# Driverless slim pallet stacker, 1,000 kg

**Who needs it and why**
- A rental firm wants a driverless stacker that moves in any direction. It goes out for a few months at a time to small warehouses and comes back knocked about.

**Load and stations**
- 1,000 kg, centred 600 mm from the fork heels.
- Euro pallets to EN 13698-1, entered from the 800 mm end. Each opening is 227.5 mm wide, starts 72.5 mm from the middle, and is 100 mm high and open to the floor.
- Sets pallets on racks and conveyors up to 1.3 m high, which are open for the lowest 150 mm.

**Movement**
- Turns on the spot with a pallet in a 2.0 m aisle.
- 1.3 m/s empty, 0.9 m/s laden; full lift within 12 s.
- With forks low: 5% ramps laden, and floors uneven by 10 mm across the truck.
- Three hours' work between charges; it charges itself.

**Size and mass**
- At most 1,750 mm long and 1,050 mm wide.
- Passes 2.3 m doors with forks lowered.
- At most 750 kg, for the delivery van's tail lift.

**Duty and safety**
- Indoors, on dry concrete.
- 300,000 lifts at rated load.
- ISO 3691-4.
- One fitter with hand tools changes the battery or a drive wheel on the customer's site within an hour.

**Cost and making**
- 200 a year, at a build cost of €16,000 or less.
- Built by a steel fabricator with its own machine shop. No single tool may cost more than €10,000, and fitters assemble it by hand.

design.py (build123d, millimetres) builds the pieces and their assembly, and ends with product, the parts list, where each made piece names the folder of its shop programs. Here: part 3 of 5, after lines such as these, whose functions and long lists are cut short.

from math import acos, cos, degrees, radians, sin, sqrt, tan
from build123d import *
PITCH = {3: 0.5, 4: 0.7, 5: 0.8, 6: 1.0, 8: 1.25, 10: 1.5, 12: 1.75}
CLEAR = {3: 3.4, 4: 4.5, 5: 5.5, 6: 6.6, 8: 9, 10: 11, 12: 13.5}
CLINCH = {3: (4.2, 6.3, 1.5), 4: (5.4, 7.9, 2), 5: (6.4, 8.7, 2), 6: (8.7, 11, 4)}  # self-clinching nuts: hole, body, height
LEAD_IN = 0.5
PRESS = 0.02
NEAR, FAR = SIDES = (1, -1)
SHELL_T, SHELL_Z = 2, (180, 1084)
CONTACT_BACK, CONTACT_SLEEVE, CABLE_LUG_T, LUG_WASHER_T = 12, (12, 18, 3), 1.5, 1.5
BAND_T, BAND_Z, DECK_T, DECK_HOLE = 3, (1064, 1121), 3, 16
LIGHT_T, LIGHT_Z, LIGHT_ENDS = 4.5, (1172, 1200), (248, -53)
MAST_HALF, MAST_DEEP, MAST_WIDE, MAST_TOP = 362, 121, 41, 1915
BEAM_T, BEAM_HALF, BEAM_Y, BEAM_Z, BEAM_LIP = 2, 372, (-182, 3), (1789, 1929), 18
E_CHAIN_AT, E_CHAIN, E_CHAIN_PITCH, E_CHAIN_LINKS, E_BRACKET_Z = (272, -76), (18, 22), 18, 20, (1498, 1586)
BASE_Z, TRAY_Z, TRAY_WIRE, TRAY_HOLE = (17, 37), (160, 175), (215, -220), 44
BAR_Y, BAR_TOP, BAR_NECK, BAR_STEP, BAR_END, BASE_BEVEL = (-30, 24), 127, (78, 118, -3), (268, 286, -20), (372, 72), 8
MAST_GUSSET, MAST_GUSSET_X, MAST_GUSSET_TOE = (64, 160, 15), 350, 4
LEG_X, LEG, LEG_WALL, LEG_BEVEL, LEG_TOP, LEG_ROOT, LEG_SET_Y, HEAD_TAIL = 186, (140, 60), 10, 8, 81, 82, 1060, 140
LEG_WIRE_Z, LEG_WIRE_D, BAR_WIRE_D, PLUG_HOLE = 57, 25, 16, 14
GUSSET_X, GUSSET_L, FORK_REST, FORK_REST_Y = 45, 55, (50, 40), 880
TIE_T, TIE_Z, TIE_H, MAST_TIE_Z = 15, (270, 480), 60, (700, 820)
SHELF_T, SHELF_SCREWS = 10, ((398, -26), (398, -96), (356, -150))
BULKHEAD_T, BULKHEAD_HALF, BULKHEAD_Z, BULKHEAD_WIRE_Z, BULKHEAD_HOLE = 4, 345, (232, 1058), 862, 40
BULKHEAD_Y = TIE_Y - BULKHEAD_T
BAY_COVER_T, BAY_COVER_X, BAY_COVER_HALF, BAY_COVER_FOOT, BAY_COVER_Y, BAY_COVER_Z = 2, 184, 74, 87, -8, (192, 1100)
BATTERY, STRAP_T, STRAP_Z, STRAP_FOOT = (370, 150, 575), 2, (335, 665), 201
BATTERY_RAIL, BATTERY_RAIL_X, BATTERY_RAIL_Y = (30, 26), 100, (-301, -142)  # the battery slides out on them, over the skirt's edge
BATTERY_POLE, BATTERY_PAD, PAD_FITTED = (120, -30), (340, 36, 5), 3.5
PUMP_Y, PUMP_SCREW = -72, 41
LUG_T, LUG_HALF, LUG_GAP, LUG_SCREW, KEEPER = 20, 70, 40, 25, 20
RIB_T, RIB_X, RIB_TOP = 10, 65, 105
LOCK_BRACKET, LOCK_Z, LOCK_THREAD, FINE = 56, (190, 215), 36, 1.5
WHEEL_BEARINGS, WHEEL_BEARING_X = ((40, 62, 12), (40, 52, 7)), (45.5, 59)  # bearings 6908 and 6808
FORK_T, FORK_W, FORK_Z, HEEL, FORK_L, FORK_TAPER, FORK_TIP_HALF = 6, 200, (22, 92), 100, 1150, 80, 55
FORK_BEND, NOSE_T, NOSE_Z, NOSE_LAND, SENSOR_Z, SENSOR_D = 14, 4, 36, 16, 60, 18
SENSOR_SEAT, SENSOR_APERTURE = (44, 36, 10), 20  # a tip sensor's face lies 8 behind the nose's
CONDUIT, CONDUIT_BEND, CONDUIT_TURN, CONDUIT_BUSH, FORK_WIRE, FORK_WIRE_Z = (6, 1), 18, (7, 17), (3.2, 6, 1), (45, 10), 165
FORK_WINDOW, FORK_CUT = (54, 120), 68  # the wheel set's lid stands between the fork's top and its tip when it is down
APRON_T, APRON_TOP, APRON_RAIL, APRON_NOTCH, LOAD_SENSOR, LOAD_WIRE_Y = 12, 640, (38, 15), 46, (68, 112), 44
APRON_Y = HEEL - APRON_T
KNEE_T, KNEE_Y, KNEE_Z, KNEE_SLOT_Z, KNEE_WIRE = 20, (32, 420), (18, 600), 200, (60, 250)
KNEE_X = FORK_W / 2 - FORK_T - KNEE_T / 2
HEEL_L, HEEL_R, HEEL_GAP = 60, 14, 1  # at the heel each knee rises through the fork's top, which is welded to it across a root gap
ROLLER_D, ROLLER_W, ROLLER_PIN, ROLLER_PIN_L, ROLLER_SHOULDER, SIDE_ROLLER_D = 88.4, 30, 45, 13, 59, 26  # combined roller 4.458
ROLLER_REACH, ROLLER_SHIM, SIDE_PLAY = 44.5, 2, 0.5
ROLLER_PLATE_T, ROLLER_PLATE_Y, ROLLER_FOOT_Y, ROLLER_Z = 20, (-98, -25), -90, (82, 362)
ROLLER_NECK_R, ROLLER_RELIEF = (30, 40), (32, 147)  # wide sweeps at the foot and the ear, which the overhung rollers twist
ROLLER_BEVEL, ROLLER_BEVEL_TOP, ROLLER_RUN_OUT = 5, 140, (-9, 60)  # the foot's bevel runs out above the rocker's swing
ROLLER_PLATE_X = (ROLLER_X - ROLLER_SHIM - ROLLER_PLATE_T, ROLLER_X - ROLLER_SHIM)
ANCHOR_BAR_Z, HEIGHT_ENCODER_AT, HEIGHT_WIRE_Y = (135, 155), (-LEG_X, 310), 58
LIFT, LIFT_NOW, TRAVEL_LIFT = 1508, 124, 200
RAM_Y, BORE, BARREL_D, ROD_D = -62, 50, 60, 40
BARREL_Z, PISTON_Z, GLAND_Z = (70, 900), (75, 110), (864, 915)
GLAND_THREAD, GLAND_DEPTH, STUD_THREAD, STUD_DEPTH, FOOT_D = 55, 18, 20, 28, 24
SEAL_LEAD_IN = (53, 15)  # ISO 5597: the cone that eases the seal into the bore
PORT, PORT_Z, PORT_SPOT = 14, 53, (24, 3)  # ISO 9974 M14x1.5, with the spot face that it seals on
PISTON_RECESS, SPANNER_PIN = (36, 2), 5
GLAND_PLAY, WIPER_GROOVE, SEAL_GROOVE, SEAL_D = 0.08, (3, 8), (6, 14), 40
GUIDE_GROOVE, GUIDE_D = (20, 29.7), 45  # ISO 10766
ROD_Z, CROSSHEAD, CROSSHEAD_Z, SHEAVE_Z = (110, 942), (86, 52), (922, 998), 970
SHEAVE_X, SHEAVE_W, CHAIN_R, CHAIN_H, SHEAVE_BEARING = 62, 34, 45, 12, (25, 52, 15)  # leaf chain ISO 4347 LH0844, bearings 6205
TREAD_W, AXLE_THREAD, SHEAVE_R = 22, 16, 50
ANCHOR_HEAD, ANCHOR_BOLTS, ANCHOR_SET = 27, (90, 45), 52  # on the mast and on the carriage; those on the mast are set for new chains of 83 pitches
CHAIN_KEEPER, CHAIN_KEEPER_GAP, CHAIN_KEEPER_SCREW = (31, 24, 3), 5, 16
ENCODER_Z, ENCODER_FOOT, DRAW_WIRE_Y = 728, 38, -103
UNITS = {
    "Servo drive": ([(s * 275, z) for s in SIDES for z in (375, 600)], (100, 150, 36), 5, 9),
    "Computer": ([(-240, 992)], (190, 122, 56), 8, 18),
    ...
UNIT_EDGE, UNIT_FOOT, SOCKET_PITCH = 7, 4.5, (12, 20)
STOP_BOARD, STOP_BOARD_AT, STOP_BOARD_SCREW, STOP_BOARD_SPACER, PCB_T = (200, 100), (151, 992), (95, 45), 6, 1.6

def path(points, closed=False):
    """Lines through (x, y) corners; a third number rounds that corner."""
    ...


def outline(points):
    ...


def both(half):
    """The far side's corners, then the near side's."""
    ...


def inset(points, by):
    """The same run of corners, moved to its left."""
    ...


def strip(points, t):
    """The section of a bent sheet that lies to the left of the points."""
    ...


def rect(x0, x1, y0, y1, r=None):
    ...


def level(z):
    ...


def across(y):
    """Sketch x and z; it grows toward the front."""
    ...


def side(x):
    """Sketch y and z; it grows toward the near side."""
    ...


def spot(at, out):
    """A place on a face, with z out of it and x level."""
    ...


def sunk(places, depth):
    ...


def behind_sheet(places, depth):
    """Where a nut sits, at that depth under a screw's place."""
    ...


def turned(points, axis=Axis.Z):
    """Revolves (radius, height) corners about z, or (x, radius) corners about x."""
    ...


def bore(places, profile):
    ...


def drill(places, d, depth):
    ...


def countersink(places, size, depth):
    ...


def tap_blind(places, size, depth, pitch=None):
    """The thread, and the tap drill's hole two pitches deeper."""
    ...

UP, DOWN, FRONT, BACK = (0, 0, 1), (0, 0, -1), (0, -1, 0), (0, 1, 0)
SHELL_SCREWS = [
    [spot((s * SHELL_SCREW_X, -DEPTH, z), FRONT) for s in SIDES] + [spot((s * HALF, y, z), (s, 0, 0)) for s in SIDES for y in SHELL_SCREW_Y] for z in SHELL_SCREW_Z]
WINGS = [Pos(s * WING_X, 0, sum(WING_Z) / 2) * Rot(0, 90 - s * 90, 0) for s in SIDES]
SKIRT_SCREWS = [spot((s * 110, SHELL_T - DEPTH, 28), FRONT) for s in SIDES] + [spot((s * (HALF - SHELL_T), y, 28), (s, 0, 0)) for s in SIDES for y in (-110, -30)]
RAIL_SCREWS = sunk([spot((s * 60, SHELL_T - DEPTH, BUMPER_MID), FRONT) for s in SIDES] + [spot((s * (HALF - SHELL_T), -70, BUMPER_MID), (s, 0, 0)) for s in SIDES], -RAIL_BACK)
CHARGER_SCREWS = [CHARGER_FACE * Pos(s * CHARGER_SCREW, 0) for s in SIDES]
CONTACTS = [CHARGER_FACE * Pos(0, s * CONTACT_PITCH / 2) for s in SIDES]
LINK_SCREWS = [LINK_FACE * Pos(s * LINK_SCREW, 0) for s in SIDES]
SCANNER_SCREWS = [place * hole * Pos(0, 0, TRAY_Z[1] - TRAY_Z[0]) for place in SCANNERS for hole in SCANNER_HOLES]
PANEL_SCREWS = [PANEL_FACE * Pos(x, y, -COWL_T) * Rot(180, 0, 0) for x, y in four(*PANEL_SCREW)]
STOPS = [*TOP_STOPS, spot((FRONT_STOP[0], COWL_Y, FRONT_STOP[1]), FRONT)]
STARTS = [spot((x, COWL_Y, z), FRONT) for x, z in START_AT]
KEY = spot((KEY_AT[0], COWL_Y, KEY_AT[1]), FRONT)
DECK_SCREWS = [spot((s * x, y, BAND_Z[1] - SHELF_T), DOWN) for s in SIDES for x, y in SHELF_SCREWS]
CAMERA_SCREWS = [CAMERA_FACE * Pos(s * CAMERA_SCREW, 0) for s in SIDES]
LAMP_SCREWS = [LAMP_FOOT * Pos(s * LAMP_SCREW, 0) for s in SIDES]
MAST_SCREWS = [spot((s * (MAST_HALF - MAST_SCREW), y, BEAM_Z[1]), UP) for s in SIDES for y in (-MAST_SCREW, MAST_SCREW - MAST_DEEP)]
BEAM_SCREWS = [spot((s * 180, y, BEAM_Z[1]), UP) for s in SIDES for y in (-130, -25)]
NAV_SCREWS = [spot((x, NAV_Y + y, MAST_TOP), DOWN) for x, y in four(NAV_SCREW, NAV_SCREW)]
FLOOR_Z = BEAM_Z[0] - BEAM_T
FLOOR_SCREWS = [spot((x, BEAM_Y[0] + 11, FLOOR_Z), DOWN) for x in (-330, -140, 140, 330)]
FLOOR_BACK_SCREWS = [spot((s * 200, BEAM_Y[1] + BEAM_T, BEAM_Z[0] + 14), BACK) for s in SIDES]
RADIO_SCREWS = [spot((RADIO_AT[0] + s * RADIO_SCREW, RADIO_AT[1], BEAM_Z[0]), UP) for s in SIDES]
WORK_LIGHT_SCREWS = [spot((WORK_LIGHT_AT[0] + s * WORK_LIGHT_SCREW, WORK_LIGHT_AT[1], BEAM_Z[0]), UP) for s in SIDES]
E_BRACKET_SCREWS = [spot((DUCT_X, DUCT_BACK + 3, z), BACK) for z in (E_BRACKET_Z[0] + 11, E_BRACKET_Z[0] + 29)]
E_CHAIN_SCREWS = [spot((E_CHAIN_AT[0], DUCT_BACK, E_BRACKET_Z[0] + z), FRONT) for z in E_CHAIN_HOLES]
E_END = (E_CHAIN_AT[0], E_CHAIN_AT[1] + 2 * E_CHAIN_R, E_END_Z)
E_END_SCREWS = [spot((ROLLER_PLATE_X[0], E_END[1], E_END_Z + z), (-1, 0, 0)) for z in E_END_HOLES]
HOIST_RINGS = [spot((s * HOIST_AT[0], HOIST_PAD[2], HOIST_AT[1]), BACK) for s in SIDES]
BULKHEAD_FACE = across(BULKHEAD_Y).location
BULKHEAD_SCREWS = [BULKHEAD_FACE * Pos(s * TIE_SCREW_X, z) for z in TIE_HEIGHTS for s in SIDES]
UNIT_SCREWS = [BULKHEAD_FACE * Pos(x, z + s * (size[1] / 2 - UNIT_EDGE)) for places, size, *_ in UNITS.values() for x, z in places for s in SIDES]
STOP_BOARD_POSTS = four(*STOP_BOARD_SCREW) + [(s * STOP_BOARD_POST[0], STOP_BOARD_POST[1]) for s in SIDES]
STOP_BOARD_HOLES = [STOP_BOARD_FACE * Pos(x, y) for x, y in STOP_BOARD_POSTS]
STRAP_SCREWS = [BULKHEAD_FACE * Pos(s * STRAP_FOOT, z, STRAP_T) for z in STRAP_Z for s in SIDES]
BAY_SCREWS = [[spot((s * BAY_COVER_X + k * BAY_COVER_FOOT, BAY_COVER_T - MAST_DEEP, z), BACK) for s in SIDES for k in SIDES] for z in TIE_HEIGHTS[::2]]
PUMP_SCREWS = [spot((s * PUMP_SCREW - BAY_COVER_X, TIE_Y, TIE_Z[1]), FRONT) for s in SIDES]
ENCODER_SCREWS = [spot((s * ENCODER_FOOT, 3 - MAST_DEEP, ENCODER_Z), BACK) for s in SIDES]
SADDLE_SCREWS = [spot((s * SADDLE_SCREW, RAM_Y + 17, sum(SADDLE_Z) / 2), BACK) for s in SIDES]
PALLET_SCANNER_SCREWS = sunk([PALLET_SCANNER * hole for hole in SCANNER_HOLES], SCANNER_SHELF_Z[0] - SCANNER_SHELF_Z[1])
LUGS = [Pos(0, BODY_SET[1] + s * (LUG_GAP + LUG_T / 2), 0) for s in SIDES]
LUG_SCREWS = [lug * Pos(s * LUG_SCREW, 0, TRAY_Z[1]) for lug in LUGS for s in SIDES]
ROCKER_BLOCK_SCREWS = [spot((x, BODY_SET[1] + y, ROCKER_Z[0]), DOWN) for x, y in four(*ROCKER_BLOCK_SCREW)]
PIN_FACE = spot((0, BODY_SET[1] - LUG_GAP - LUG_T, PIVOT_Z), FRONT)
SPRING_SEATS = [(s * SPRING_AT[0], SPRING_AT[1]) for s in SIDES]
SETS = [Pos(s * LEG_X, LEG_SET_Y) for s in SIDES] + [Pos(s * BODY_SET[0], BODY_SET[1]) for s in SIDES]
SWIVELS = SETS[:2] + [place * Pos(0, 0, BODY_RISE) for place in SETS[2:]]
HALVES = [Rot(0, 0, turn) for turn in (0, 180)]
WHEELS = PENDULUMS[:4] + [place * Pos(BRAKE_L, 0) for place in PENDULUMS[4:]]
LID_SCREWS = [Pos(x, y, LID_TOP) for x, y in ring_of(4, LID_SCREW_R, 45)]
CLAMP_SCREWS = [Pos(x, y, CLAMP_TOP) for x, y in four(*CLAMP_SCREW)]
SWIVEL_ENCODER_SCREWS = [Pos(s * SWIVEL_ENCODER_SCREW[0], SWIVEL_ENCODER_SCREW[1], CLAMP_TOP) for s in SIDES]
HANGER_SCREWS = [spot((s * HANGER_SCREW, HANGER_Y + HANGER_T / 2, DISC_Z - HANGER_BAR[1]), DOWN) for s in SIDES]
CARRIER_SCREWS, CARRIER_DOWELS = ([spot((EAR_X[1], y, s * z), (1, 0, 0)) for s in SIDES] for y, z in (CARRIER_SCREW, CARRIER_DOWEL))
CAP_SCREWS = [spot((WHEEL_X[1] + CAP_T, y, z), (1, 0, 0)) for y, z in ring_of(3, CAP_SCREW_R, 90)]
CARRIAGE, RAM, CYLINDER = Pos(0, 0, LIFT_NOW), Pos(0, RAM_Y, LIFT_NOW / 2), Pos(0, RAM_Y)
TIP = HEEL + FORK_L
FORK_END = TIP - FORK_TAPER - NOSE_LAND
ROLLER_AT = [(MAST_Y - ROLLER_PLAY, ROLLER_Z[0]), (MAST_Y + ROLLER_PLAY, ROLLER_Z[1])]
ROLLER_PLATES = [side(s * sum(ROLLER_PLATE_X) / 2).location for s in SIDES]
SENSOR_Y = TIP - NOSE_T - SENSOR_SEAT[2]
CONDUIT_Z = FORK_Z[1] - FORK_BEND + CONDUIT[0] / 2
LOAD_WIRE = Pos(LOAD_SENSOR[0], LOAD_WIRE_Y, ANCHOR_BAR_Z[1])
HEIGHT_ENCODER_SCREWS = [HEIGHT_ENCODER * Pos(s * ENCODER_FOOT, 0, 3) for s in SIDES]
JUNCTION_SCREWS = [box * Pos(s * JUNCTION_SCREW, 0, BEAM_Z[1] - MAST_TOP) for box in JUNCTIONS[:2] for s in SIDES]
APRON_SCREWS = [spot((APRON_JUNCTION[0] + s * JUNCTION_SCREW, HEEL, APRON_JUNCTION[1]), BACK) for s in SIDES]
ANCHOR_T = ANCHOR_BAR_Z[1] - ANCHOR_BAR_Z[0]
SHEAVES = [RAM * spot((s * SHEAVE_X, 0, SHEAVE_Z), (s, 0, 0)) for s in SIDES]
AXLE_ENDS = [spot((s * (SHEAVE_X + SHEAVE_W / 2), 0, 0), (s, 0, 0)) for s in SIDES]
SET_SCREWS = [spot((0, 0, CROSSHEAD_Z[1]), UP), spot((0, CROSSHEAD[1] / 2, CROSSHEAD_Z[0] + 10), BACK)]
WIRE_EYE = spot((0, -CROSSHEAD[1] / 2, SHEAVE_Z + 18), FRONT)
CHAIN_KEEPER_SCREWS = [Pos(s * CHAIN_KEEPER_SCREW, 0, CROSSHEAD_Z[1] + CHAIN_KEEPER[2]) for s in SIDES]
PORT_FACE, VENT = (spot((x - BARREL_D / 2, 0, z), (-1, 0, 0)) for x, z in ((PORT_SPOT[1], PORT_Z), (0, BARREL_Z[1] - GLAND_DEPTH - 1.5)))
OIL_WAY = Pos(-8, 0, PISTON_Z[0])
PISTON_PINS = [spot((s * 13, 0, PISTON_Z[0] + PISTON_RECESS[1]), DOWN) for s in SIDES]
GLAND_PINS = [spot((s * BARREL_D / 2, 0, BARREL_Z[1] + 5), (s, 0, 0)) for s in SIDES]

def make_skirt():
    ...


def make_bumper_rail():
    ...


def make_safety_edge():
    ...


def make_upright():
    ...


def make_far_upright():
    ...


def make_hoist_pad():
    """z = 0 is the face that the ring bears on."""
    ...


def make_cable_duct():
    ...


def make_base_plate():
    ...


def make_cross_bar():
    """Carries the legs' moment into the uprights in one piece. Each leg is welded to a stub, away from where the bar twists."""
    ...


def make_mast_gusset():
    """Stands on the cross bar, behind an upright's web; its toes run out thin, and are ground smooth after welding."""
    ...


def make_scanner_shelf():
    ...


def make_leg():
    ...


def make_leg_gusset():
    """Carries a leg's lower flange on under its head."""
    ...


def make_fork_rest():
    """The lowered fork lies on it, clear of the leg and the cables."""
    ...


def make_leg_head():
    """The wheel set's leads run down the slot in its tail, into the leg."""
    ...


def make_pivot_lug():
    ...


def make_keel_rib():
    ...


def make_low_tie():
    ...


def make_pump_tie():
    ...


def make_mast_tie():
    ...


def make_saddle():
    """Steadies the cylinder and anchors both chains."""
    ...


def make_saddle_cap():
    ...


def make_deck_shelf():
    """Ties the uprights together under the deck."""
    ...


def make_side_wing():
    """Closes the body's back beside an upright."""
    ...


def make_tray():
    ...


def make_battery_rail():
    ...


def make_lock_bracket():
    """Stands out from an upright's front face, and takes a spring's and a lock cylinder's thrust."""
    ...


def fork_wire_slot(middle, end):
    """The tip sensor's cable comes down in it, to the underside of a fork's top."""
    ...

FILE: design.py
def make_fork():
    """Its top ends ahead of the leg's head; its flanges run on past it, to the nose."""
    x, flat, (half, ahead) = FORK_W / 2, FORK_W / 2 - FORK_BEND, FORK_WINDOW
    window = [(half, LEG_SET_Y - ahead, 10), (flat - 2, LEG_SET_Y - FORK_CUT), (x + 1, LEG_SET_Y - FORK_CUT), (x + 1, TIP)]
    with BuildPart() as fork:
        extrude(across(FORK_END) * strip(both([(x, FORK_Z[1], FORK_BEND), (x, FORK_Z[0])])[::-1], FORK_T), FORK_END - HEEL)
        extrude(side(0) * outline([(FORK_END - 70, FORK_Z[0]), (FORK_END, FORK_Z[0]), (FORK_END, NOSE_Z)]), x, both=True, mode=Mode.SUBTRACT)
        extrude(level(FORK_Z[1]) * outline(both(window)), -FORK_BEND, mode=Mode.SUBTRACT)
        for s in SIDES:  # notches for the knees' heels
            extrude(level(FORK_Z[1]) * rect(s * (KNEE_X - KNEE_T / 2 - HEEL_GAP), s * (x + 1), HEEL, HEEL + HEEL_L + HEEL_GAP), -FORK_BEND, mode=Mode.SUBTRACT)
        extrude(level(FORK_Z[1]) * fork_wire_slot(0, HEEL + FORK_WIRE[1]), -FORK_T, mode=Mode.SUBTRACT)
    return fork.part


def nose_plan():
    """It runs out flush with the fork's sides, so that a pallet's blocks slide past."""
    r = 2 * NOSE_T + 1
    return both([(FORK_TIP_HALF, TIP, r), (FORK_W / 2, TIP - FORK_TAPER, r), (FORK_W / 2, FORK_END)])


def make_fork_nose():
    with BuildPart() as nose:
        extrude(level(NOSE_Z) * strip(nose_plan()[::-1], NOSE_T), FORK_Z[1] - FORK_T - NOSE_Z)
        drill([spot((0, TIP, SENSOR_Z), BACK)], SENSOR_APERTURE, NOSE_T)
    return nose.part


def make_sensor_seat():
    """Is welded behind the nose, which takes every knock."""
    w, h, t = SENSOR_SEAT
    with BuildPart() as seat:
        extrude(across(SENSOR_Y) * rect(-w / 2, w / 2, SENSOR_Z - h / 2, SENSOR_Z + h / 2, 5), -t)
        drill([spot((0, SENSOR_Y, SENSOR_Z), FRONT)], SENSOR_D, t)
    return seat.part


def conduit_run():
    """Along the cut edge of a fork's flange; both ends turn in, under the fork's top and its tip."""
    x, (inward, along), y0, y1 = (FORK_W - CONDUIT[0]) / 2, CONDUIT_TURN, LEG_SET_Y - FORK_CUT + 3, FORK_END - 2
    return [(x - inward, y0), (x, y0 + along, CONDUIT_BEND), (x, y1 - along, CONDUIT_BEND), (x - inward, y1)]


def make_fork_conduit():
    """Guards the tip sensor's cable from the pallet's blocks."""
    run, (d, wall) = Pos(0, 0, CONDUIT_Z) * path(conduit_run()), CONDUIT
    with BuildPart() as conduit:
        with BuildSketch(Plane(run @ 0, z_dir=run % 0)):
            Circle(d / 2)
            Circle(d / 2 - wall, mode=Mode.SUBTRACT)
        sweep(path=run)
    return conduit.part


def conduit_ends():
    run = Pos(0, 0, CONDUIT_Z) * path(conduit_run())
    return each(pair(LEG_X, 0, LIFT_NOW), [spot(run @ 0, -(run % 0)), spot(run @ 1, run % 1)])


def make_conduit_bush():
    (d, wall), (hole, length, t) = CONDUIT, CONDUIT_BUSH
    seat = d / 2 - wall + PRESS
    return turned([(hole / 2, t), (d / 2, t), (d / 2, 0), (seat, 0), (seat, t - length), (hole / 2, t - length)])


def make_fork_tip():
    """Lies on the nose, set in to leave room for the weld."""
    with BuildPart() as tip:
        extrude(level(FORK_Z[1]) * outline(inset(nose_plan()[::-1], NOSE_T / 2)), -FORK_T)
    return tip.part


def make_knee():
    """Runs from inside a fork's side, round a full fillet and through a slot in the apron, up the apron's back."""
    (y0, y1), (low, top), under = KNEE_Y, KNEE_Z, FORK_Z[1] - FORK_BEND
    heel = [(HEEL + HEEL_L, under), (HEEL + HEEL_L, FORK_Z[1]), (HEEL, FORK_Z[1], HEEL_R)]
    corners = [(y0, low, 15), (y1 - 100, low), (y1, under - 20), (y1, under), *heel, (HEEL, KNEE_SLOT_Z), (APRON_Y, KNEE_SLOT_Z), (APRON_Y, top), (APRON_Y - APRON_RAIL[0], top), (y0, 300, 60)]
    with BuildPart() as knee:
        extrude(side(0) * outline(corners), KNEE_T / 2, both=True)
        drill([spot((KNEE_T / 2, *KNEE_WIRE), (1, 0, 0))], 20, KNEE_T)
    return knee.part


def make_apron():
    """With the forks down, the pallet scanner looks out through the notch in its foot."""
    foot, slot = FORK_Z[1] - FORK_T, KNEE_T / 2 + 0.2
    with BuildPart() as apron:
        with BuildSketch(across(HEEL)):
            add(outline(both([(APRON_NOTCH, ANCHOR_BAR_Z[0], 4), (APRON_NOTCH, foot), (ROLLER_PLATE_X[1], foot), (ROLLER_PLATE_X[1], APRON_TOP, 20)])))
            with Locations((0, 470)), GridLocations(LEG_X, 1, 3, 1):
                RectangleRounded(110, 200, 20, mode=Mode.SUBTRACT)
            with GridLocations(2 * LEG_X, 1, 2, 1), GridLocations(2 * KNEE_X, 1, 2, 1):
                Rectangle(2 * slot, 2 * KNEE_SLOT_Z, mode=Mode.SUBTRACT)
            for s in SIDES:
                add(fork_wire_slot(s * LEG_X, FORK_WIRE_Z), mode=Mode.SUBTRACT)
        extrude(amount=APRON_T)
        drill([spot((LOAD_SENSOR[0], HEEL, LOAD_SENSOR[1]), BACK)], SENSOR_D, APRON_T)
        drill(sunk(HEIGHT_ENCODER_SCREWS, 3), 5, APRON_T)
        countersink(APRON_SCREWS, 4, APRON_T)
    return apron.part


def make_apron_rail():
    """Ties the tops of all four knees to the roller plates, so that the inner knees carry their share."""
    with BuildPart() as rail:
        extrude(level(KNEE_Z[1]) * rect(-ROLLER_PLATE_X[1], ROLLER_PLATE_X[1], APRON_Y - APRON_RAIL[0], APRON_Y), APRON_RAIL[1])
    return rail.part


def roller_plate_blank():
    """Drawn flat. Its foot comes down beside the rocker, and rests on the cross bar; its ear meets the top tie when raised."""
    (y0, y1), t, top, neck = ROLLER_PLATE_Y, ROLLER_PLATE_T, MAST_TOP - LIFT, FLOOR_Z - LIFT - 4
    (foot_r, ear_r), (land, relief), back = ROLLER_NECK_R, ROLLER_RELIEF, APRON_Y - APRON_RAIL[0]
    with BuildPart() as blank:
        with BuildSketch(level(-t / 2)):
            add(outline([
                (y0, ROLLER_Z[1] - 60), (ROLLER_FOOT_Y, TRAY_Z[0]), (ROLLER_FOOT_Y, ROLLER_Z[0] - 38, 20), (y1, ROLLER_Z[0] - 38, 20),
                (y1, relief, foot_r), (land + BAR_TOP - relief, relief, 15), (land, BAR_TOP), (APRON_Y, BAR_TOP),
                (APRON_Y, KNEE_Z[1]), (back, KNEE_Z[1]), (back, neck, 30), (y1, neck, ear_r), (y1, top, 20), (y0, top, 20)]))
            with Locations(*ROLLER_AT):
                Circle(ROLLER_PIN / 2, mode=Mode.SUBTRACT)
        extrude(amount=t)
    return blank.part


def make_roller_plate():
    """Bevelled on both faces, so that it serves either side: at its back for the weld to the apron, at its foot to pass the rocker."""
    blank, h, y, b = roller_plate_blank(), ROLLER_PLATE_T / 2, ROLLER_FOOT_Y, ROLLER_BEVEL
    run_out = Vector(ROLLER_RUN_OUT)
    with BuildPart() as plate:
        add(blank)
        chamfer(plate.edges().filter_by(Axis.Y).group_by(Axis.X)[-1], b)
        for s in SIDES:
            bevel = across(ROLLER_BEVEL_TOP) * outline([(y, s * (h - b)), (y, s * h), (y + b, s * h)])
            extrude(bevel, ROLLER_BEVEL_TOP, mode=Mode.SUBTRACT)
            extrude(bevel, run_out.length, dir=run_out.normalized(), mode=Mode.SUBTRACT)
        tap_blind([ROLLER_PLATES[0].inverse() * screw for screw in E_END_SCREWS], 4, 10)
    return plate.part


def make_anchor_bar():
    x, y = LEG_X - KNEE_X - KNEE_T / 2, RAM_Y + CHAIN_R
    with BuildPart() as bar:
        extrude(level(ANCHOR_BAR_Z[0]) * outline(both([(47, y + 1, 10), (47, y - 16, 5), (x, y - 16, 8), (x, APRON_Y)])), ANCHOR_T)
        drill([Pos(s * SHEAVE_X, y, ANCHOR_BAR_Z[1]) for s in SIDES], CLEAR[12], ANCHOR_T)
        drill([LOAD_WIRE], PLUG_HOLE, ANCHOR_T)
    return bar.part


def make_roller_pin():
    """The combined roller's fixed part, welded into the roller plate from behind."""
    r, face = ROLLER_PIN / 2 + PRESS * 1.25, ROLLER_REACH - 3.5
    with BuildPart() as pin:
        add(turned([(0, -ROLLER_PIN_L), (r - 1, -ROLLER_PIN_L), (r, 1 - ROLLER_PIN_L), (r, 0), (ROLLER_SHOULDER / 2, 0), (ROLLER_SHOULDER / 2, face - ROLLER_W), (27, face - ROLLER_W), (27, face), (0, face)]))
        with Locations((0, 0, ROLLER_REACH - SIDE_ROLLER_D / 2)):
            Cylinder(SIDE_ROLLER_D / 2, 13, rotation=(0, 90, 0))
    return pin.part


def make_mast_roller():
    r, face = ROLLER_D / 2, ROLLER_REACH - 3.4
    return turned([(27.05, face - ROLLER_W), (r, face - ROLLER_W, 1), (r, face, 3), (27.05, face)])


def make_sensor():
    with BuildPart() as sensor:
        add(turned([(0, -6), (SENSOR_D / 2, -6), (SENSOR_D / 2, 0), (8, 0), (8, 20), (4, 20), (4, 24), (0, 24)]))
        with BuildSketch():
            RegularPolygon(12, 6, major_radius=False)
        extrude(amount=4)
    return sensor.part


def anchor_bolt(length):
    """z = 0 is the underside of its head."""
    with BuildPart() as anchor:
        add(turned([(0, -length), (6, -length), (6, 0), (0, 0)]))
        extrude(side(0) * outline(both([(7, 0), (7, ANCHOR_HEAD, 6)])), 10, both=True)
        with BuildSketch(across(0)):  # slots for the chain's leaves
            with Locations((0, ANCHOR_HEAD)), GridLocations(8, 1, 2, 1):
                Rectangle(4, 32)
        extrude(amount=8, both=True, mode=Mode.SUBTRACT)
    return anchor.part

def make_chain_anchor():
    """Stands between two nuts on the saddle, which level the chains and take up their wear."""
    return anchor_bolt(ANCHOR_BOLTS[0])


def make_carriage_anchor():
    """Is drawn down onto the anchor bar, so that it stays under the sheave at full lift."""
    return anchor_bolt(ANCHOR_BOLTS[1])


# ---------------------------------------------------------------- lift cylinder

def seal_cone():
    """Behind the thread's relief: the height of its mouth, and of the bore's start."""
    mouth = BARREL_Z[1] - GLAND_DEPTH - 3
    return mouth, mouth - (SEAL_LEAD_IN[0] - BORE) / 2 / tan(radians(SEAL_LEAD_IN[1]))


def make_barrel():
    (z0, z1), r, end, (mouth, start) = BARREL_Z, GLAND_THREAD / 2, BARREL_Z[1] - GLAND_DEPTH, seal_cone()
    with BuildPart() as barrel:
        add(turned([(BORE / 2, z0), (BARREL_D / 2, z0), (BARREL_D / 2, z1), (r, z1), (r, end), (r + 0.2, end), (r + 0.2, mouth), (SEAL_LEAD_IN[0] / 2, mouth), (BORE / 2, start)]))
        drill([VENT], 2, 4)  # vents the rod side from the relief, where the seal never passes
    return barrel.part


def make_cylinder_base():
    z, r = BASE_Z[1], BORE / 2 - 0.15
    with BuildPart() as base:
        add(turned([(0, z - 10), (FOOT_D / 2 - 1, z - 10), (FOOT_D / 2, z - 9), (FOOT_D / 2, z), (BARREL_D / 2, z), (BARREL_D / 2, BARREL_Z[0]), (r, BARREL_Z[0]), (r, PISTON_Z[0] - 1), (r - 1, PISTON_Z[0]), (0, PISTON_Z[0])]))
        drill(sunk([PORT_FACE], -PORT_SPOT[1]), *PORT_SPOT)
        tap_blind([PORT_FACE], PORT, 14, FINE)
        bore([OIL_WAY], [(4, 0), (4, PORT_Z - PISTON_Z[0]), (0.01, PORT_Z - PISTON_Z[0] - 2.4)])
    return base.part


def make_piston():
    (z0, z1), r, stud = PISTON_Z, BORE / 2 - 0.15, STUD_THREAD / 2
    grooves = [(x, z0 + z) for (low, high), d in ((SEAL_GROOVE, SEAL_D), (GUIDE_GROOVE, GUIDE_D)) for x, z in ((r, low), (d / 2, low), (d / 2, high), (r, high))]
    with BuildPart() as piston:
        add(turned([(0, z0), (r - 1, z0), (r, z0 + 1), *grooves, (r, z1 - 1), (r - 1, z1), (stud - 1.2, z1), (stud - 1.2, z1 + 3), (stud, z1 + 3), (stud, z1 + 23), (stud - 1, z1 + 24), (0, z1 + 24)]))
        drill([spot((0, 0, z0), DOWN)], *PISTON_RECESS)  # lets the oil under a piston that has bottomed
        drill(PISTON_PINS, SPANNER_PIN, 6)
    return piston.part


def make_piston_seal():
    """Its lips face the oil, and are drawn free: groove and bore squeeze them by 14%."""
    z, r, lip = PISTON_Z[0] + SEAL_GROOVE[0] + 0.5, SEAL_D / 2, 0.4
    return turned([(r - lip, z), (r + 1.5, z), (r + 2.5, z + 3), (r + 3.5, z), (BORE / 2 + lip, z), (BORE / 2, z + 3), (BORE / 2 - lip, z + 7), (r, z + 7), (r, z + 3)])


def make_guide_ring():
    low, high = (PISTON_Z[0] + z for z in GUIDE_GROOVE)
    return turned([(GUIDE_D / 2, low), (BORE / 2 - 0.03, low), (BORE / 2 - 0.03, high - 0.1), (GUIDE_D / 2, high - 0.1)])


def make_rod():
    (z0, z1), r = ROD_Z, ROD_D / 2
    with BuildPart() as rod:
        add(turned([(0, z0), (r - LEAD_IN, z0), (r, z0 + LEAD_IN), (r, z1 - 3), (r - 1, z1), (0, z1)]))
        tap_blind([spot((0, 0, z0), DOWN)], STUD_THREAD, STUD_DEPTH, FINE)
    return rod.part


def make_gland():
    (z0, z1), top, r, rod = GLAND_Z, BARREL_Z[1], GLAND_THREAD / 2, (ROD_D + GLAND_PLAY) / 2
    pilot, start, (high, low) = BORE / 2 - 0.15, top - GLAND_DEPTH + 1, (z1 - z for z in WIPER_GROOVE)
    with BuildPart() as gland:
        add(turned([(rod + LEAD_IN, z0), (pilot - 1, z0), (pilot, z0 + 1), (pilot, start), (r, start + r - pilot), (r, top - 3), (r - 1.2, top - 3), (r - 1.2, top), (BARREL_D / 2, top), (BARREL_D / 2, z1), (ROD_D / 2 + 1, z1), (ROD_D / 2 + 1, high), (ROD_D / 2 + 4, high), (ROD_D / 2 + 4, low), (rod, low), (rod, z0 + LEAD_IN)]))
        drill(GLAND_PINS, SPANNER_PIN, 4)
    return gland.part


def make_wiper():
    z, r = GLAND_Z[1], ROD_D / 2
    return turned([(r + 0.3, z - 7.9), (r + 4, z - 7.9), (r + 4, z - 3.1), (r + 1, z - 3.1), (r + 0.6, z + 1), (r - 0.3, z + 1), (r, z - 2)])


def make_crosshead():
    (w, d), (z0, z1) = CROSSHEAD, CROSSHEAD_Z
    with BuildPart() as head:
        with BuildSketch(level(z0)):
            RectangleRounded(w, d, 4)
        extrude(amount=z1 - z0)
        r = ROD_D / 2 + 0.03
        bore([spot((0, 0, z0), DOWN)], [(r + LEAD_IN, 0), (r, -LEAD_IN), (r, z0 - ROD_Z[1])])
        drill([spot((w / 2, 0, SHEAVE_Z), (1, 0, 0))], SHEAVE_BEARING[0] + 0.02, w)
        drill(SET_SCREWS[:1], 8, z1 - SHEAVE_Z)
        drill(SET_SCREWS[1:], 6, d / 2)
        tap_blind([WIRE_EYE, *sunk(CHAIN_KEEPER_SCREWS, CHAIN_KEEPER[2])], 5, 10)
    return head.part


def make_chain_keeper():
    """Its wings stand close over the sheaves' flanges, so that a slack chain stays in its groove."""
    (half, w, t), z = CHAIN_KEEPER, SHEAVE_Z + SHEAVE_R + CHAIN_KEEPER_GAP
    with BuildPart() as keeper:
        extrude(across(0) * strip(both([(half, CROSSHEAD_Z[1], 2 * t), (half, z, t), (SHEAVE_X + SHEAVE_W / 2, z)]), t), w / 2, both=True)
        drill(CHAIN_KEEPER_SCREWS, CLEAR[5], t)
        drill(sunk(SET_SCREWS[:1], -t), CLEAR[8], t)
    return keeper.part


def make_sheave_axle():
    r, x = SHEAVE_BEARING[0] / 2, SHEAVE_X + SHEAVE_W / 2
    with BuildPart() as axle:
        add(turned(both([(x - 1, r), (x, r - 1), (x, 0)]), Axis.X))
        tap_blind(AXLE_ENDS, 8, AXLE_THREAD)
    return axle.part


def make_sheave():
    h, r, tread = SHEAVE_W / 2, (SHEAVE_BEARING[1] - PRESS) / 2, CHAIN_R - CHAIN_H / 2
    half = [(r - 3, h - SHEAVE_BEARING[2]), (r, h - SHEAVE_BEARING[2]), (r, h - LEAD_IN), (r + LEAD_IN, h), (SHEAVE_R, h), (SHEAVE_R, TREAD_W / 2), (tread, TREAD_W / 2)]
    with BuildPart() as sheave:
        add(turned(half + [(x, -z) for x, z in half[::-1]]))
    return sheave.part


def washer(inner, outer, t):
    return turned([(inner / 2, 0), (outer / 2, 0), (outer / 2, t), (inner / 2, t)])


def make_burst_valve():
    """An elbow; the hose leaves it upward."""
    with BuildPart() as valve:
        add(turned([(0, -11), (PORT / 2, -11), (PORT / 2, 0), (11, 0), (11, 24), (0, 24)]))
        with BuildSketch(across(0)):
            with Locations((0, 13)):
                Circle(8)
        extrude(amount=-42)
    return valve.part


def make_wire_eye():
    with BuildPart() as eye:
        add(turned([(0, -8), (2.5, -8), (2.5, 0), (5, 0), (5, 20), (0, 20)]))
        drill([spot((0, 5, RAM_Y - CROSSHEAD[1] / 2 - DRAW_WIRE_Y), BACK)], 3, 10)
    return eye.part


def make_draw_wire_encoder(depth):
    with BuildPart() as encoder:
        with BuildSketch():
            RectangleRounded(2 * ENCODER_FOOT + 14, 24, 4)
        extrude(amount=3)
        with BuildSketch():
            RectangleRounded(56, 50, 12)
        extrude(amount=depth)
        drill([Pos(s * ENCODER_FOOT, 0, 3) for s in SIDES], CLEAR[5], 3)
    return encoder.part


def make_power_pack():
    """Tank below, manifold with its valves in the middle, motor above."""
    z0, z1 = TIE_Z[1] - TIE_H / 2, TIE_Z[1] + TIE_H / 2
    with BuildPart() as pack:
        extrude(level(z0) * rect(-66, 66, -MAST_DEEP - PUMP_Y, 58, 3), TIE_H)
        extrude(level(z0) * rect(-66, 40, -47, 52, 10), -250)
        with BuildSketch(across(52)):  # filler and breather
            with Locations((-13, z0 - 20)):
                Circle(11)
        extrude(amount=-6)
        add(turned([(0, z1), (48, z1), (48, z1 + 8), (56, z1 + 8), (56, z1 + 160, 8), (0, z1 + 160)]))
        with Locations((-54, 46, z1), (54, 46, z1)):
            Cylinder(11, 46, align=(Align.CENTER, Align.CENTER, Align.MIN))
        with Locations((-22, 0, z1 + 160), (22, 0, z1 + 160)):
            Cylinder(5, 16, align=(Align.CENTER, Align.CENTER, Align.MIN))
        with Locations((54, 46, z0)):
            Cylinder(9, 20, align=(Align.CENTER, Align.CENTER, Align.MAX))
        drill([Pos(BAY_COVER_X, -PUMP_Y) * p for p in sunk(PUMP_SCREWS, TIE_T)], 10, 18)
    return pack.part


# ---------------------------------------------------------------- electrics and fasteners

def socket_places(name):
    """On a unit's front, in rows from its lower edge."""
    _, (w, h, _), count, _ = UNITS[name]
    row = min(count, (w - 4) // SOCKET_PITCH[0])
    return [((n % row - (row - 1) / 2) * (w - 4) / row, 2 * UNIT_EDGE + 13 - h / 2 + n // row * SOCKET_PITCH[1]) for n in range(count)]


def make_unit(name):
    """A panel-mounted case on a foot plate, with its keyed sockets on the front."""
    _, (w, h, d), _, fins = UNITS[name]
    case = h - 4 * UNIT_EDGE
    with BuildPart() as unit:
        with BuildSketch():
            RectangleRounded(w, h, 3)
        extrude(amount=UNIT_FOOT)
        with BuildSketch():
            RectangleRounded(w, case, 3)
        extrude(amount=d)
        if fins:
            with BuildSketch(level(d)):
                with Locations((0, 14)), GridLocations((w - 8) / fins, 1, fins, 1):
                    Rectangle(5, case - 26)
            extrude(amount=-9, mode=Mode.SUBTRACT)
        with BuildSketch(level(d)):
            with Locations(*socket_places(name)):
                add(outline([(-5, -6), (5, -6), (5, 3), (2, 6), (-5, 6)]))
        extrude(amount=-7, mode=Mode.SUBTRACT)
        drill([Pos(0, s * (h / 2 - UNIT_EDGE), UNIT_FOOT) for s in SIDES], CLEAR[4], UNIT_FOOT)
    return unit.part


def make_battery():
    w, d, h = BATTERY
    with BuildPart() as battery:
        with BuildSketch():
            RectangleRounded(w, d, 6)
        extrude(amount=h)
        with Locations(*[(s * BATTERY_POLE[0], BATTERY_POLE[1], h) for s in SIDES]):
            add(turned([(0, 0), (14, 0), (14, 10), (5, 10), (5, 22), (0, 22)]))
        with Locations((0, -40, h)):
            Box(40, 22, 12, align=(Align.CENTER, Align.CENTER, Align.MIN))
        with BuildSketch(across(-d / 2)):  # two sunk handles, to draw it out onto a trolley
            with Locations((0, h / 2)), GridLocations(2 * BATTERY_POLE[0], 1, 2, 1):
                RectangleRounded(80, 130, 10)
        extrude(amount=-35, mode=Mode.SUBTRACT)
        with Locations(*[(s * BATTERY_POLE[0], 7 - d / 2, h / 2) for s in SIDES]):
            Cylinder(6, 130)
    return battery.part


def make_stop_board():
    with BuildPart() as board:
        with BuildSketch():
            RectangleRounded(*STOP_BOARD, 3)
            with Locations(*STOP_BOARD_POSTS):
                Circle(1.6, mode=Mode.SUBTRACT)
        extrude(amount=PCB_T)
    return board.part


def make_grommet(d, t):
    """For a hole of d in a wall of t, whose face is z = 0."""
    r, lip = d / 2, 1.5
    return turned([(r - lip, lip), (r + lip, lip), (r + lip, 0), (r, 0), (r, -t), (r + lip, -t), (r + lip, -t - lip), (r - lip, -t - lip)])


CAP_HEAD = {3: 5.5, 4: 7, 5: 8.5, 6: 10, 8: 13, 10: 16}
BUTTON_HEAD = {3: 5.7, 4: 7.6, 5: 9.5, 6: 10.5, 8: 14}
NUT = {5: (8, 4.7), 6: (10, 5.2), 12: (18, 10.8)}


def make_screw(standard, d, length):
    r, c = d / 2, 0.1 * d
    if standard == "ISO4762":
        head = [(r, 0), (CAP_HEAD[d] / 2, 0), (CAP_HEAD[d] / 2, d - c), (CAP_HEAD[d] / 2 - c, d), (0, d)]
    elif standard == "ISO7380":
        head = [(r, 0), (BUTTON_HEAD[d] / 2, 0), (BUTTON_HEAD[d] / 2, 0.08 * d), (0.38 * BUTTON_HEAD[d], 0.36 * d), (0.2 * BUTTON_HEAD[d], 0.55 * d), (0, 0.55 * d)]
    elif standard == "ISO10642":
        head = [(r, -0.62 * d), (1.12 * d, 0), (0, 0)]
    else:
        head = [(r, 0), (0, 0)]
    with BuildPart() as screw:
        add(turned([(0, -length), (r - c, -length), (r, c - length), *head]))
        with BuildSketch(level(head[-1][1])):
            RegularPolygon((0.39 if standard == "ISO4762" else 0.27) * d, 6, major_radius=False)
        extrude(amount=-0.4 * d, mode=Mode.SUBTRACT)
    return screw.part


def make_nut(d):
    with BuildPart() as nut:
        with BuildSketch():
            RegularPolygon(NUT[d][0] / 2, 6, major_radius=False)
            Circle(d / 2, mode=Mode.SUBTRACT)
        extrude(amount=NUT[d][1])
    return nut.part


def make_clinch_nut(d):
    hole, body, h = CLINCH[d]
    return turned([(d / 2, -0.9), (hole / 2, -0.9), (hole / 2, 0), (body / 2, 0), (body / 2, h), (d / 2, h)])


def make_cable_lug():
    with BuildPart() as lug:
        with BuildSketch():
            with Locations((-7, 0)):
                SlotCenterToCenter(14, 13)
            Circle(3.2, mode=Mode.SUBTRACT)
        extrude(amount=CABLE_LUG_T)
        with BuildSketch(side(-12)):
            with Locations((0, 5)):
                Circle(4.5)
        extrude(amount=-18)
    return lug.part


def make_dowel(d, length):
    return turned([(0, 0), (0.4 * d, 0), (d / 2, 0.1 * d), (d / 2, length - 0.1 * d), (0.4 * d, length), (0, length)])


# ---------------------------------------------------------------- assembly

def each(frames, places):
    return [frame * place for frame in frames for place in places]


# Screws, piston, gland and lock cylinders go in with medium thread-locking compound; the chain anchors are locked by their second nuts.
SCREWS = {
    "Shell screw": ("ISO7380", 5, 8, SHELL_SCREWS[0] + SHELL_SCREWS[1]),
    "Charger screw": ("ISO7380", 5, 20, CHARGER_SCREWS),
    "Contact screw": ("ISO10642", 6, 30, sunk(CONTACTS, -4)),
    "Link screw": ("ISO7380", 3, 6, sunk(LINK_SCREWS, -2)),
    "Skirt screw": ("ISO10642", 6, 16, SKIRT_SCREWS),
    "Rail screw": ("ISO10642", 4, 8, RAIL_SCREWS),
    "Scanner screw": ("ISO4762", 4, 25, SCANNER_SCREWS),
    "Tray screw": ("ISO10642", 8, 30, LUG_SCREWS),
    "Panel screw": ("ISO7380", 4, 8, PANEL_SCREWS),
    "Deck screw": ("ISO4762", 5, 16, DECK_SCREWS),
    "Mast screw": ("ISO4762", 8, 30, MAST_SCREWS),
    "Beam screw": ("ISO7380", 6, 12, BEAM_SCREWS),
    "Navigation screw": ("ISO4762", 5, 20, NAV_SCREWS),
    "Floor screw": ("ISO7380", 4, 6, FLOOR_SCREWS + FLOOR_BACK_SCREWS),
    "Radio screw": ("ISO7380", 4, 8, RADIO_SCREWS + WORK_LIGHT_SCREWS),
    "Camera screw": ("ISO7380", 3, 6, sunk(CAMERA_SCREWS, -2)),
    "Lamp screw": ("ISO7380", 4, 8, sunk(LAMP_SCREWS, -3)),
    "Bracket screw": ("ISO7380", 4, 8, E_BRACKET_SCREWS),
    "Chain screw": ("ISO7380", 4, 8, E_CHAIN_SCREWS),
    "Chain end screw": ("ISO7380", 4, 12, each([CARRIAGE], sunk(E_END_SCREWS, E_END[0] + E_CHAIN[0] / 2 - ROLLER_PLATE_X[0]))),
    "Bulkhead screw": ("ISO7380", 6, 16, BULKHEAD_SCREWS),
    "Unit screw": ("ISO7380", 4, 8, sunk(UNIT_SCREWS, -UNIT_FOOT)),
    "Board screw": ("ISO7380", 3, 8, sunk(STOP_BOARD_HOLES, -PCB_T)),
    "Strap screw": ("ISO7380", 6, 10, STRAP_SCREWS),
    "Bay screw": ("ISO7380", 6, 12, BAY_SCREWS[0] + BAY_SCREWS[1]),
    "Pump screw": ("ISO10642", 10, 30, PUMP_SCREWS),
    "Draw-wire screw": ("ISO7380", 5, 12, ENCODER_SCREWS),
    "Saddle screw": ("ISO4762", 6, 30, SADDLE_SCREWS),
    "Block screw": ("ISO10642", 8, 40, ROCKER_BLOCK_SCREWS),
    "Keeper screw": ("ISO4762", 6, 16, [PIN_FACE * Pos(0, -KEEPER, 5)]),
    "Lid screw": ("ISO10642", 6, 25, each(SWIVELS, LID_SCREWS)),
    "Encoder screw": ("ISO10642", 3, 10, each(SWIVELS, SWIVEL_ENCODER_SCREWS)),
    "Clamp screw": ("ISO10642", 4, 12, each(SWIVELS, CLAMP_SCREWS)),
    "Hanger screw": ("ISO4762", 6, 20, each(each(SWIVELS, HALVES), HANGER_SCREWS)),
    "Carrier screw": ("ISO4762", 6, 45, each(WHEELS[:4], CARRIER_SCREWS)),
    "Long carrier screw": ("ISO4762", 6, 90, each(WHEELS[4:], CARRIER_SCREWS)),
    "Cap screw": ("ISO10642", 3, 8, each(WHEELS, CAP_SCREWS)),
    "Pallet scanner screw": ("ISO4762", 4, 20, PALLET_SCANNER_SCREWS),
    "Height encoder screw": ("ISO7380", 5, 12, each([CARRIAGE], HEIGHT_ENCODER_SCREWS)),
    "Chain keeper screw": ("ISO7380", 5, 12, each([RAM], CHAIN_KEEPER_SCREWS)),
    "Junction screw": ("ISO7380", 4, 20, JUNCTION_SCREWS),
    "Apron screw": ("ISO10642", 4, 20, each([CARRIAGE], APRON_SCREWS)),
    "Axle screw": ("ISO7380", 8, 16, sunk(SHEAVES, -SHEAVE_W / 2 - 3)),
    "Axle set screw": ("ISO4026", 8, 16, [RAM * Pos(0, 0, SHEAVE_Z + SHEAVE_BEARING[0] / 2 + 16)]),
    "Rod set screw": ("ISO4026", 6, 6, [RAM * SET_SCREWS[1]]),
}
CLINCH_NUTS = {
    "Link nut": (3, behind_sheet(LINK_SCREWS, SHELL_T)),
    "Camera nut": (3, behind_sheet(CAMERA_SCREWS, BEAM_T)),
    "Lamp nut": (4, behind_sheet(LAMP_SCREWS, BEAM_T)),
    "Floor nut": (4, behind_sheet(FLOOR_SCREWS + FLOOR_BACK_SCREWS, 2 * BEAM_T)),
    "Deck nut": (5, behind_sheet(DECK_SCREWS, SHELF_T + DECK_T)),
    "Band nut": (5, behind_sheet(SHELL_SCREWS[1], SHELL_T + BAND_T)),
    "Strap nut": (6, behind_sheet(STRAP_SCREWS, STRAP_T + BULKHEAD_T)),
}


def at(places, piece):
    return [place * piece for place in places]


def screws(name):
    return at(SCREWS[name][3], make_screw(*SCREWS[name][:3]))


def clinch_nuts(name):
    return at(CLINCH_NUTS[name][1], make_clinch_nut(CLINCH_NUTS[name][0]))


def pair(x, y=0, z=0):
    return [Pos(s * x, y, z) for s in SIDES]


def units(name):
    return at([BULKHEAD_FACE * Pos(x, z) for x, z in UNITS[name][0]], make_unit(name))


def copies(name, count, k=0):
    """The k-th run of so many copies."""
    return [f"{name}-{k * count + n + 1}" for n in range(count)]


def every(name):
    return copies(name, len(SCREWS[name][3]))


def point(place, x=0, y=0, z=0):
    return [round(v, 3) for v in (place * Pos(x, y, z)).position]


def normal(place):
    return [round(v, 5) for v in Plane(place).z_dir]


def put(names, way=UP, travel=60, then=None):
    """A step of the order: the way from its place outward, and a second move where that ends among other pieces."""
    names = [n if n[0] == "@" or n[-1].isdigit() else n + "-1" for n in ([names] if isinstance(names, str) else names)]
    return {"put": names, "path": [[v * travel for v in way], list(then)]} if then else {"put": names, "from": list(way), "travel": travel}


def drive_in(name, names=None, then=None):
    """Steps for the screws of that name, each along its own axis."""
    ways = {}
    for copy in names or every(name):
        ways.setdefault(tuple(normal(SCREWS[name][3][int(copy.rpartition("-")[2]) - 1])), []).append(copy)
    return [put(group, way, SCREWS[name][2] + 4, then) for way, group in ways.items()]


def press_in(name):
    return [put(f"{name}-{k + 1}", normal(place), 4) for k, place in enumerate(CLINCH_NUTS[name][1])]


def left_right(name, travel=60, k=0, inward=False):
    return [put(copy, (-s if inward else s, 0, 0), travel) for copy, s in zip(copies(name, 2, k), SIDES)]


def set_kind(k):
    """The pieces in which the braked sets under the body differ from those in the legs."""
    leg = ("Module", "Module output", "Trunnion", "Hanger", "Carrier dowel", "Carrier screw")
    body = ("Braked module", "Braked module output", "Wide trunnion", "Long hanger", "Long carrier dowel", "Long carrier screw")
    return {role: copies(name, 4 if "carrier" in name.lower() else 2, k % 2) for role, name in zip(leg, leg if k < 2 else body)}


def wheel_steps(k):
    n, out, back, kind = k + 1, (SIDES[k % 2], 0, 0), (-SIDES[k % 2], 0, 0), set_kind(k // 2)
    bearing = lambda name: [f"{name} inner-{n}", f"{name} outer-{n}"]
    return [
        {"group": f"wheel {n}", "steps": [
            {"put": [f"Wheel hub-{n}"]}, {"put": [f"Tyre-{n}"], "in_place": "poured"}, put(bearing("Wheel bearing"), back, 40), put(bearing("Small bearing"), out, 20)]},
        {"group": f"drive {n}", "steps": [
            {"put": [kind["Module"][k % 2], kind["Module output"][k % 2]]}, put(f"@wheel {n}", out, 60), put(f"Snap ring-{n}", out, 15),
            put(f"Drive cap-{n}", out, 20), *drive_in("Cap screw", copies("Cap screw", 3, k))]},
    ]


def set_steps(k):
    """Builds a wheel set's swivel and axle on the bench; the swivel goes in from above, the axle from below."""
    n, kind = k + 1, set_kind(k)
    fit = lambda name, count: drive_in(name, copies(name, count, k))
    ends = [step for i, s in enumerate(SIDES) for step in (
        {"group": f"trunnion {2 * k + i + 1}", "steps": [
            {"put": [kind["Trunnion"][i]]}, put(f"Pendulum pin-{2 * k + i + 1}", (0, s, 0), 20), put(kind["Carrier dowel"][2 * i:2 * i + 2], (s, 0, 0), 60)]},
        {"group": f"hanger {2 * k + i + 1}", "steps": [{"put": [kind["Hanger"][i]]}, put(f"Hanger bush-{2 * k + i + 1}", (0, -s, 0), 15)]})]
    return [
        *wheel_steps(2 * k), *wheel_steps(2 * k + 1), *ends,
        {"group": f"axle {n}", "steps": [
            {"put": [f"@drive {2 * n}"]}, *[put(f"@trunnion {2 * k + i}", (1, 0, 0), 30) for i in (1, 2)], put(f"@drive {2 * n - 1}", (1, 0, 0), 50),
            *drive_in(kind["Carrier screw"][0].rpartition("-")[0], kind["Carrier screw"]), put(f"@hanger {2 * n - 1}", BACK, 20), put(f"@hanger {2 * n}", FRONT, 20)]},
        {"group": f"clamp {n}", "steps": [{"put": [f"Swivel clamp-{n}"]}, put(f"Swivel encoder-{n}", DOWN, 20), *fit("Encoder screw", 2)]},
        {"group": f"swivel {n}", "steps": [
            {"put": [f"Swivel disc-{n}"]}, put(copies("Hanger dowel", 2, k), DOWN, 20), put([f"Swivel bearing inner-{n}", f"Swivel bearing outer-{n}"], UP, 20),
            put(f"@clamp {n}", UP, 20), *fit("Clamp screw", 4)]},
        put(f"@swivel {n}", UP, 30), put(f"@axle {n}", DOWN, 80), *fit("Hanger screw", 4),
        {"group": f"lid {n}", "steps": [{"put": [f"Swivel lid-{n}"]}, put(f"Encoder magnet-{n}", DOWN, 20), put(f"Stop pin-{n}", UP, 20)]},
        put(f"Lead pad-{n}", UP, 20), put(f"@lid {n}", UP, 20), *fit("Lid screw", 4),
    ]


def counted(k, **counts):
    return [copy for name, count in counts.items() for copy in copies(name.replace("_", " "), count, k)]


def cable(d, *run, finish="black rubber"):
    """Straight runs and round bends through corners; a body's name holds for the corners after it."""
    body, corners, through = "chassis", [], []
    for item in run:
        if isinstance(item, str):
            body = item
        else:
            corners.append((body, Vector(*item)))
    legs = [b - a for (_, a), (_, b) in zip(corners, corners[1:])]
    for k, (body, corner) in enumerate(corners):
        if k in (0, len(legs)):
            marks = [(corner, legs[k and -1])]
        else:
            before, after = legs[k - 1], legs[k]
            room = min(before.length * (0.95 if k == 1 else 0.48), after.length * (0.95 if k == len(legs) - 1 else 0.48))
            reach = min(max(4 * d * tan(radians(before.get_angle(after)) / 2), 2), room)
            marks = [(corner - before.normalized() * reach, before), (corner + after.normalized() * reach, after)]
        through += [[body, [round(v, 1) for v in mark], [round(v, 3) for v in way.normalized()]] for mark, way in marks]
    return {"d": d, "finish": finish, "through": through}


def socket(name, n, k=0):
    """The n-th socket of a unit's k-th copy."""
    (x, z), depth, (u, v) = UNITS[name][0][k], UNITS[name][1][2], socket_places(name)[n]
    return x + u, BULKHEAD_Y - depth + 6, z + v


def plug(at, y):
    """From a socket straight forward to the plane y."""
    return [at, (at[0], y, at[2])]


def jumper(d, a, b, y, finish="black rubber"):
    return cable(d, *plug(a, y), *plug(b, y)[::-1], finish=finish)


def slung(d, a, b, y, z, finish="black rubber"):
    """From socket to socket in the plane y, hanging down to z."""
    return cable(d, *plug(a, y), (a[0], y, z), (b[0], y, z), *plug(b, y)[::-1], finish=finish)


def thread(d, pitch, start, end, male=False):
    return {"male": male, "d": d, "pitch": pitch, "from": list(start), "to": list(end)}


def tapped(places, d, depth):
    return [thread(d, PITCH[d], point(p), point(p, z=-depth)) for p in places]


def made(name, material, finish, **more):
    return {name: {"folder": name.lower().replace(" ", "_"), "material": material, "finish": finish, **more}}


def bought(name, what, finish="zinc steel", grams=None, **more):
    return {name: {"bought": what, "finish": finish, **({"grams": grams} if grams else {}), **more}}


if __name__ == "__main__":
    HERE = [Location()]
    FLIPPED = HERE + [Pos(0, 0, sum(LIGHT_Z)) * Rot(0, 180, 0)]
    BUTTONS = [*STOPS, *STARTS, KEY]
    WHEEL_SEATS = [each(WHEELS, [spot((x, 0, 0), (1, 0, 0))]) for x in WHEEL_BEARING_X]
    LUG_DEPTH = CONTACT_BACK + CONTACT_SLEEVE[2]
    CABLE_LUGS = behind_sheet(CONTACTS, LUG_DEPTH)
    BATTERY_FOOT = Pos(0, BULKHEAD_Y - BATTERY[1] / 2, TRAY_Z[1] + BATTERY_RAIL[1])
    LOCKS = [Pos(*seat) for seat in SPRING_SEATS]
    NUTS_UNDER = [Pos(0, 0, -ANCHOR_T - n * NUT[12][1]) for n in (1, 2)]
    HANGERS, DOWEL_L = each(SETS, HALVES), (32, 80)
    assembly = Compound(children=[
        *at(HERE, make_base_plate()),  # Base plate
        *at(HERE, make_cross_bar()),  # Cross bar
        *at(pair(MAST_GUSSET_X), make_mast_gusset()),  # Mast gusset
        *at(HERE, make_scanner_shelf()),  # Scanner shelf
        *at(pair(LEG_X), make_leg()),  # Leg
        *at(SETS[:2], make_leg_head()),  # Leg head
        *at(each(pair(LEG_X), pair(GUSSET_X)), make_leg_gusset()),  # Leg gusset
        *at(pair(LEG_X, FORK_REST_Y), make_fork_rest()),  # Fork rest
        *at(LUGS, make_pivot_lug()),  # Pivot lug
        *at(pair(RIB_X), make_keel_rib()),  # Keel rib
        *at(HERE, make_upright()),  # Upright
        *at(HERE, make_far_upright()),  # Far upright
        *at(HOIST_RINGS, make_hoist_pad()),  # Hoist pad
        *at(HERE, make_low_tie()),  # Low tie
        *at(HERE, make_pump_tie()),  # Pump tie
        *at(HERE, make_mast_tie()),  # Mast tie
        *at(HERE, make_saddle()),  # Saddle
        *at(HERE, make_saddle_cap()),  # Saddle cap
        *at(HERE, make_deck_shelf()),  # Deck shelf
        *at(WINGS, make_side_wing()),  # Side wing

        *at(LOCKS, make_lock_bracket()),  # Lock bracket
        *at(HERE, make_cable_duct()),  # Cable duct
        *at(HERE, make_tray()),  # Tray
        *at(pair(BATTERY_RAIL_X), make_battery_rail()),  # Battery rail
        *at(HERE, make_skirt()),  # Skirt
        *at(HERE, make_bumper_rail()),  # Bumper rail
        *at(HERE, make_safety_edge()),  # Safety edge
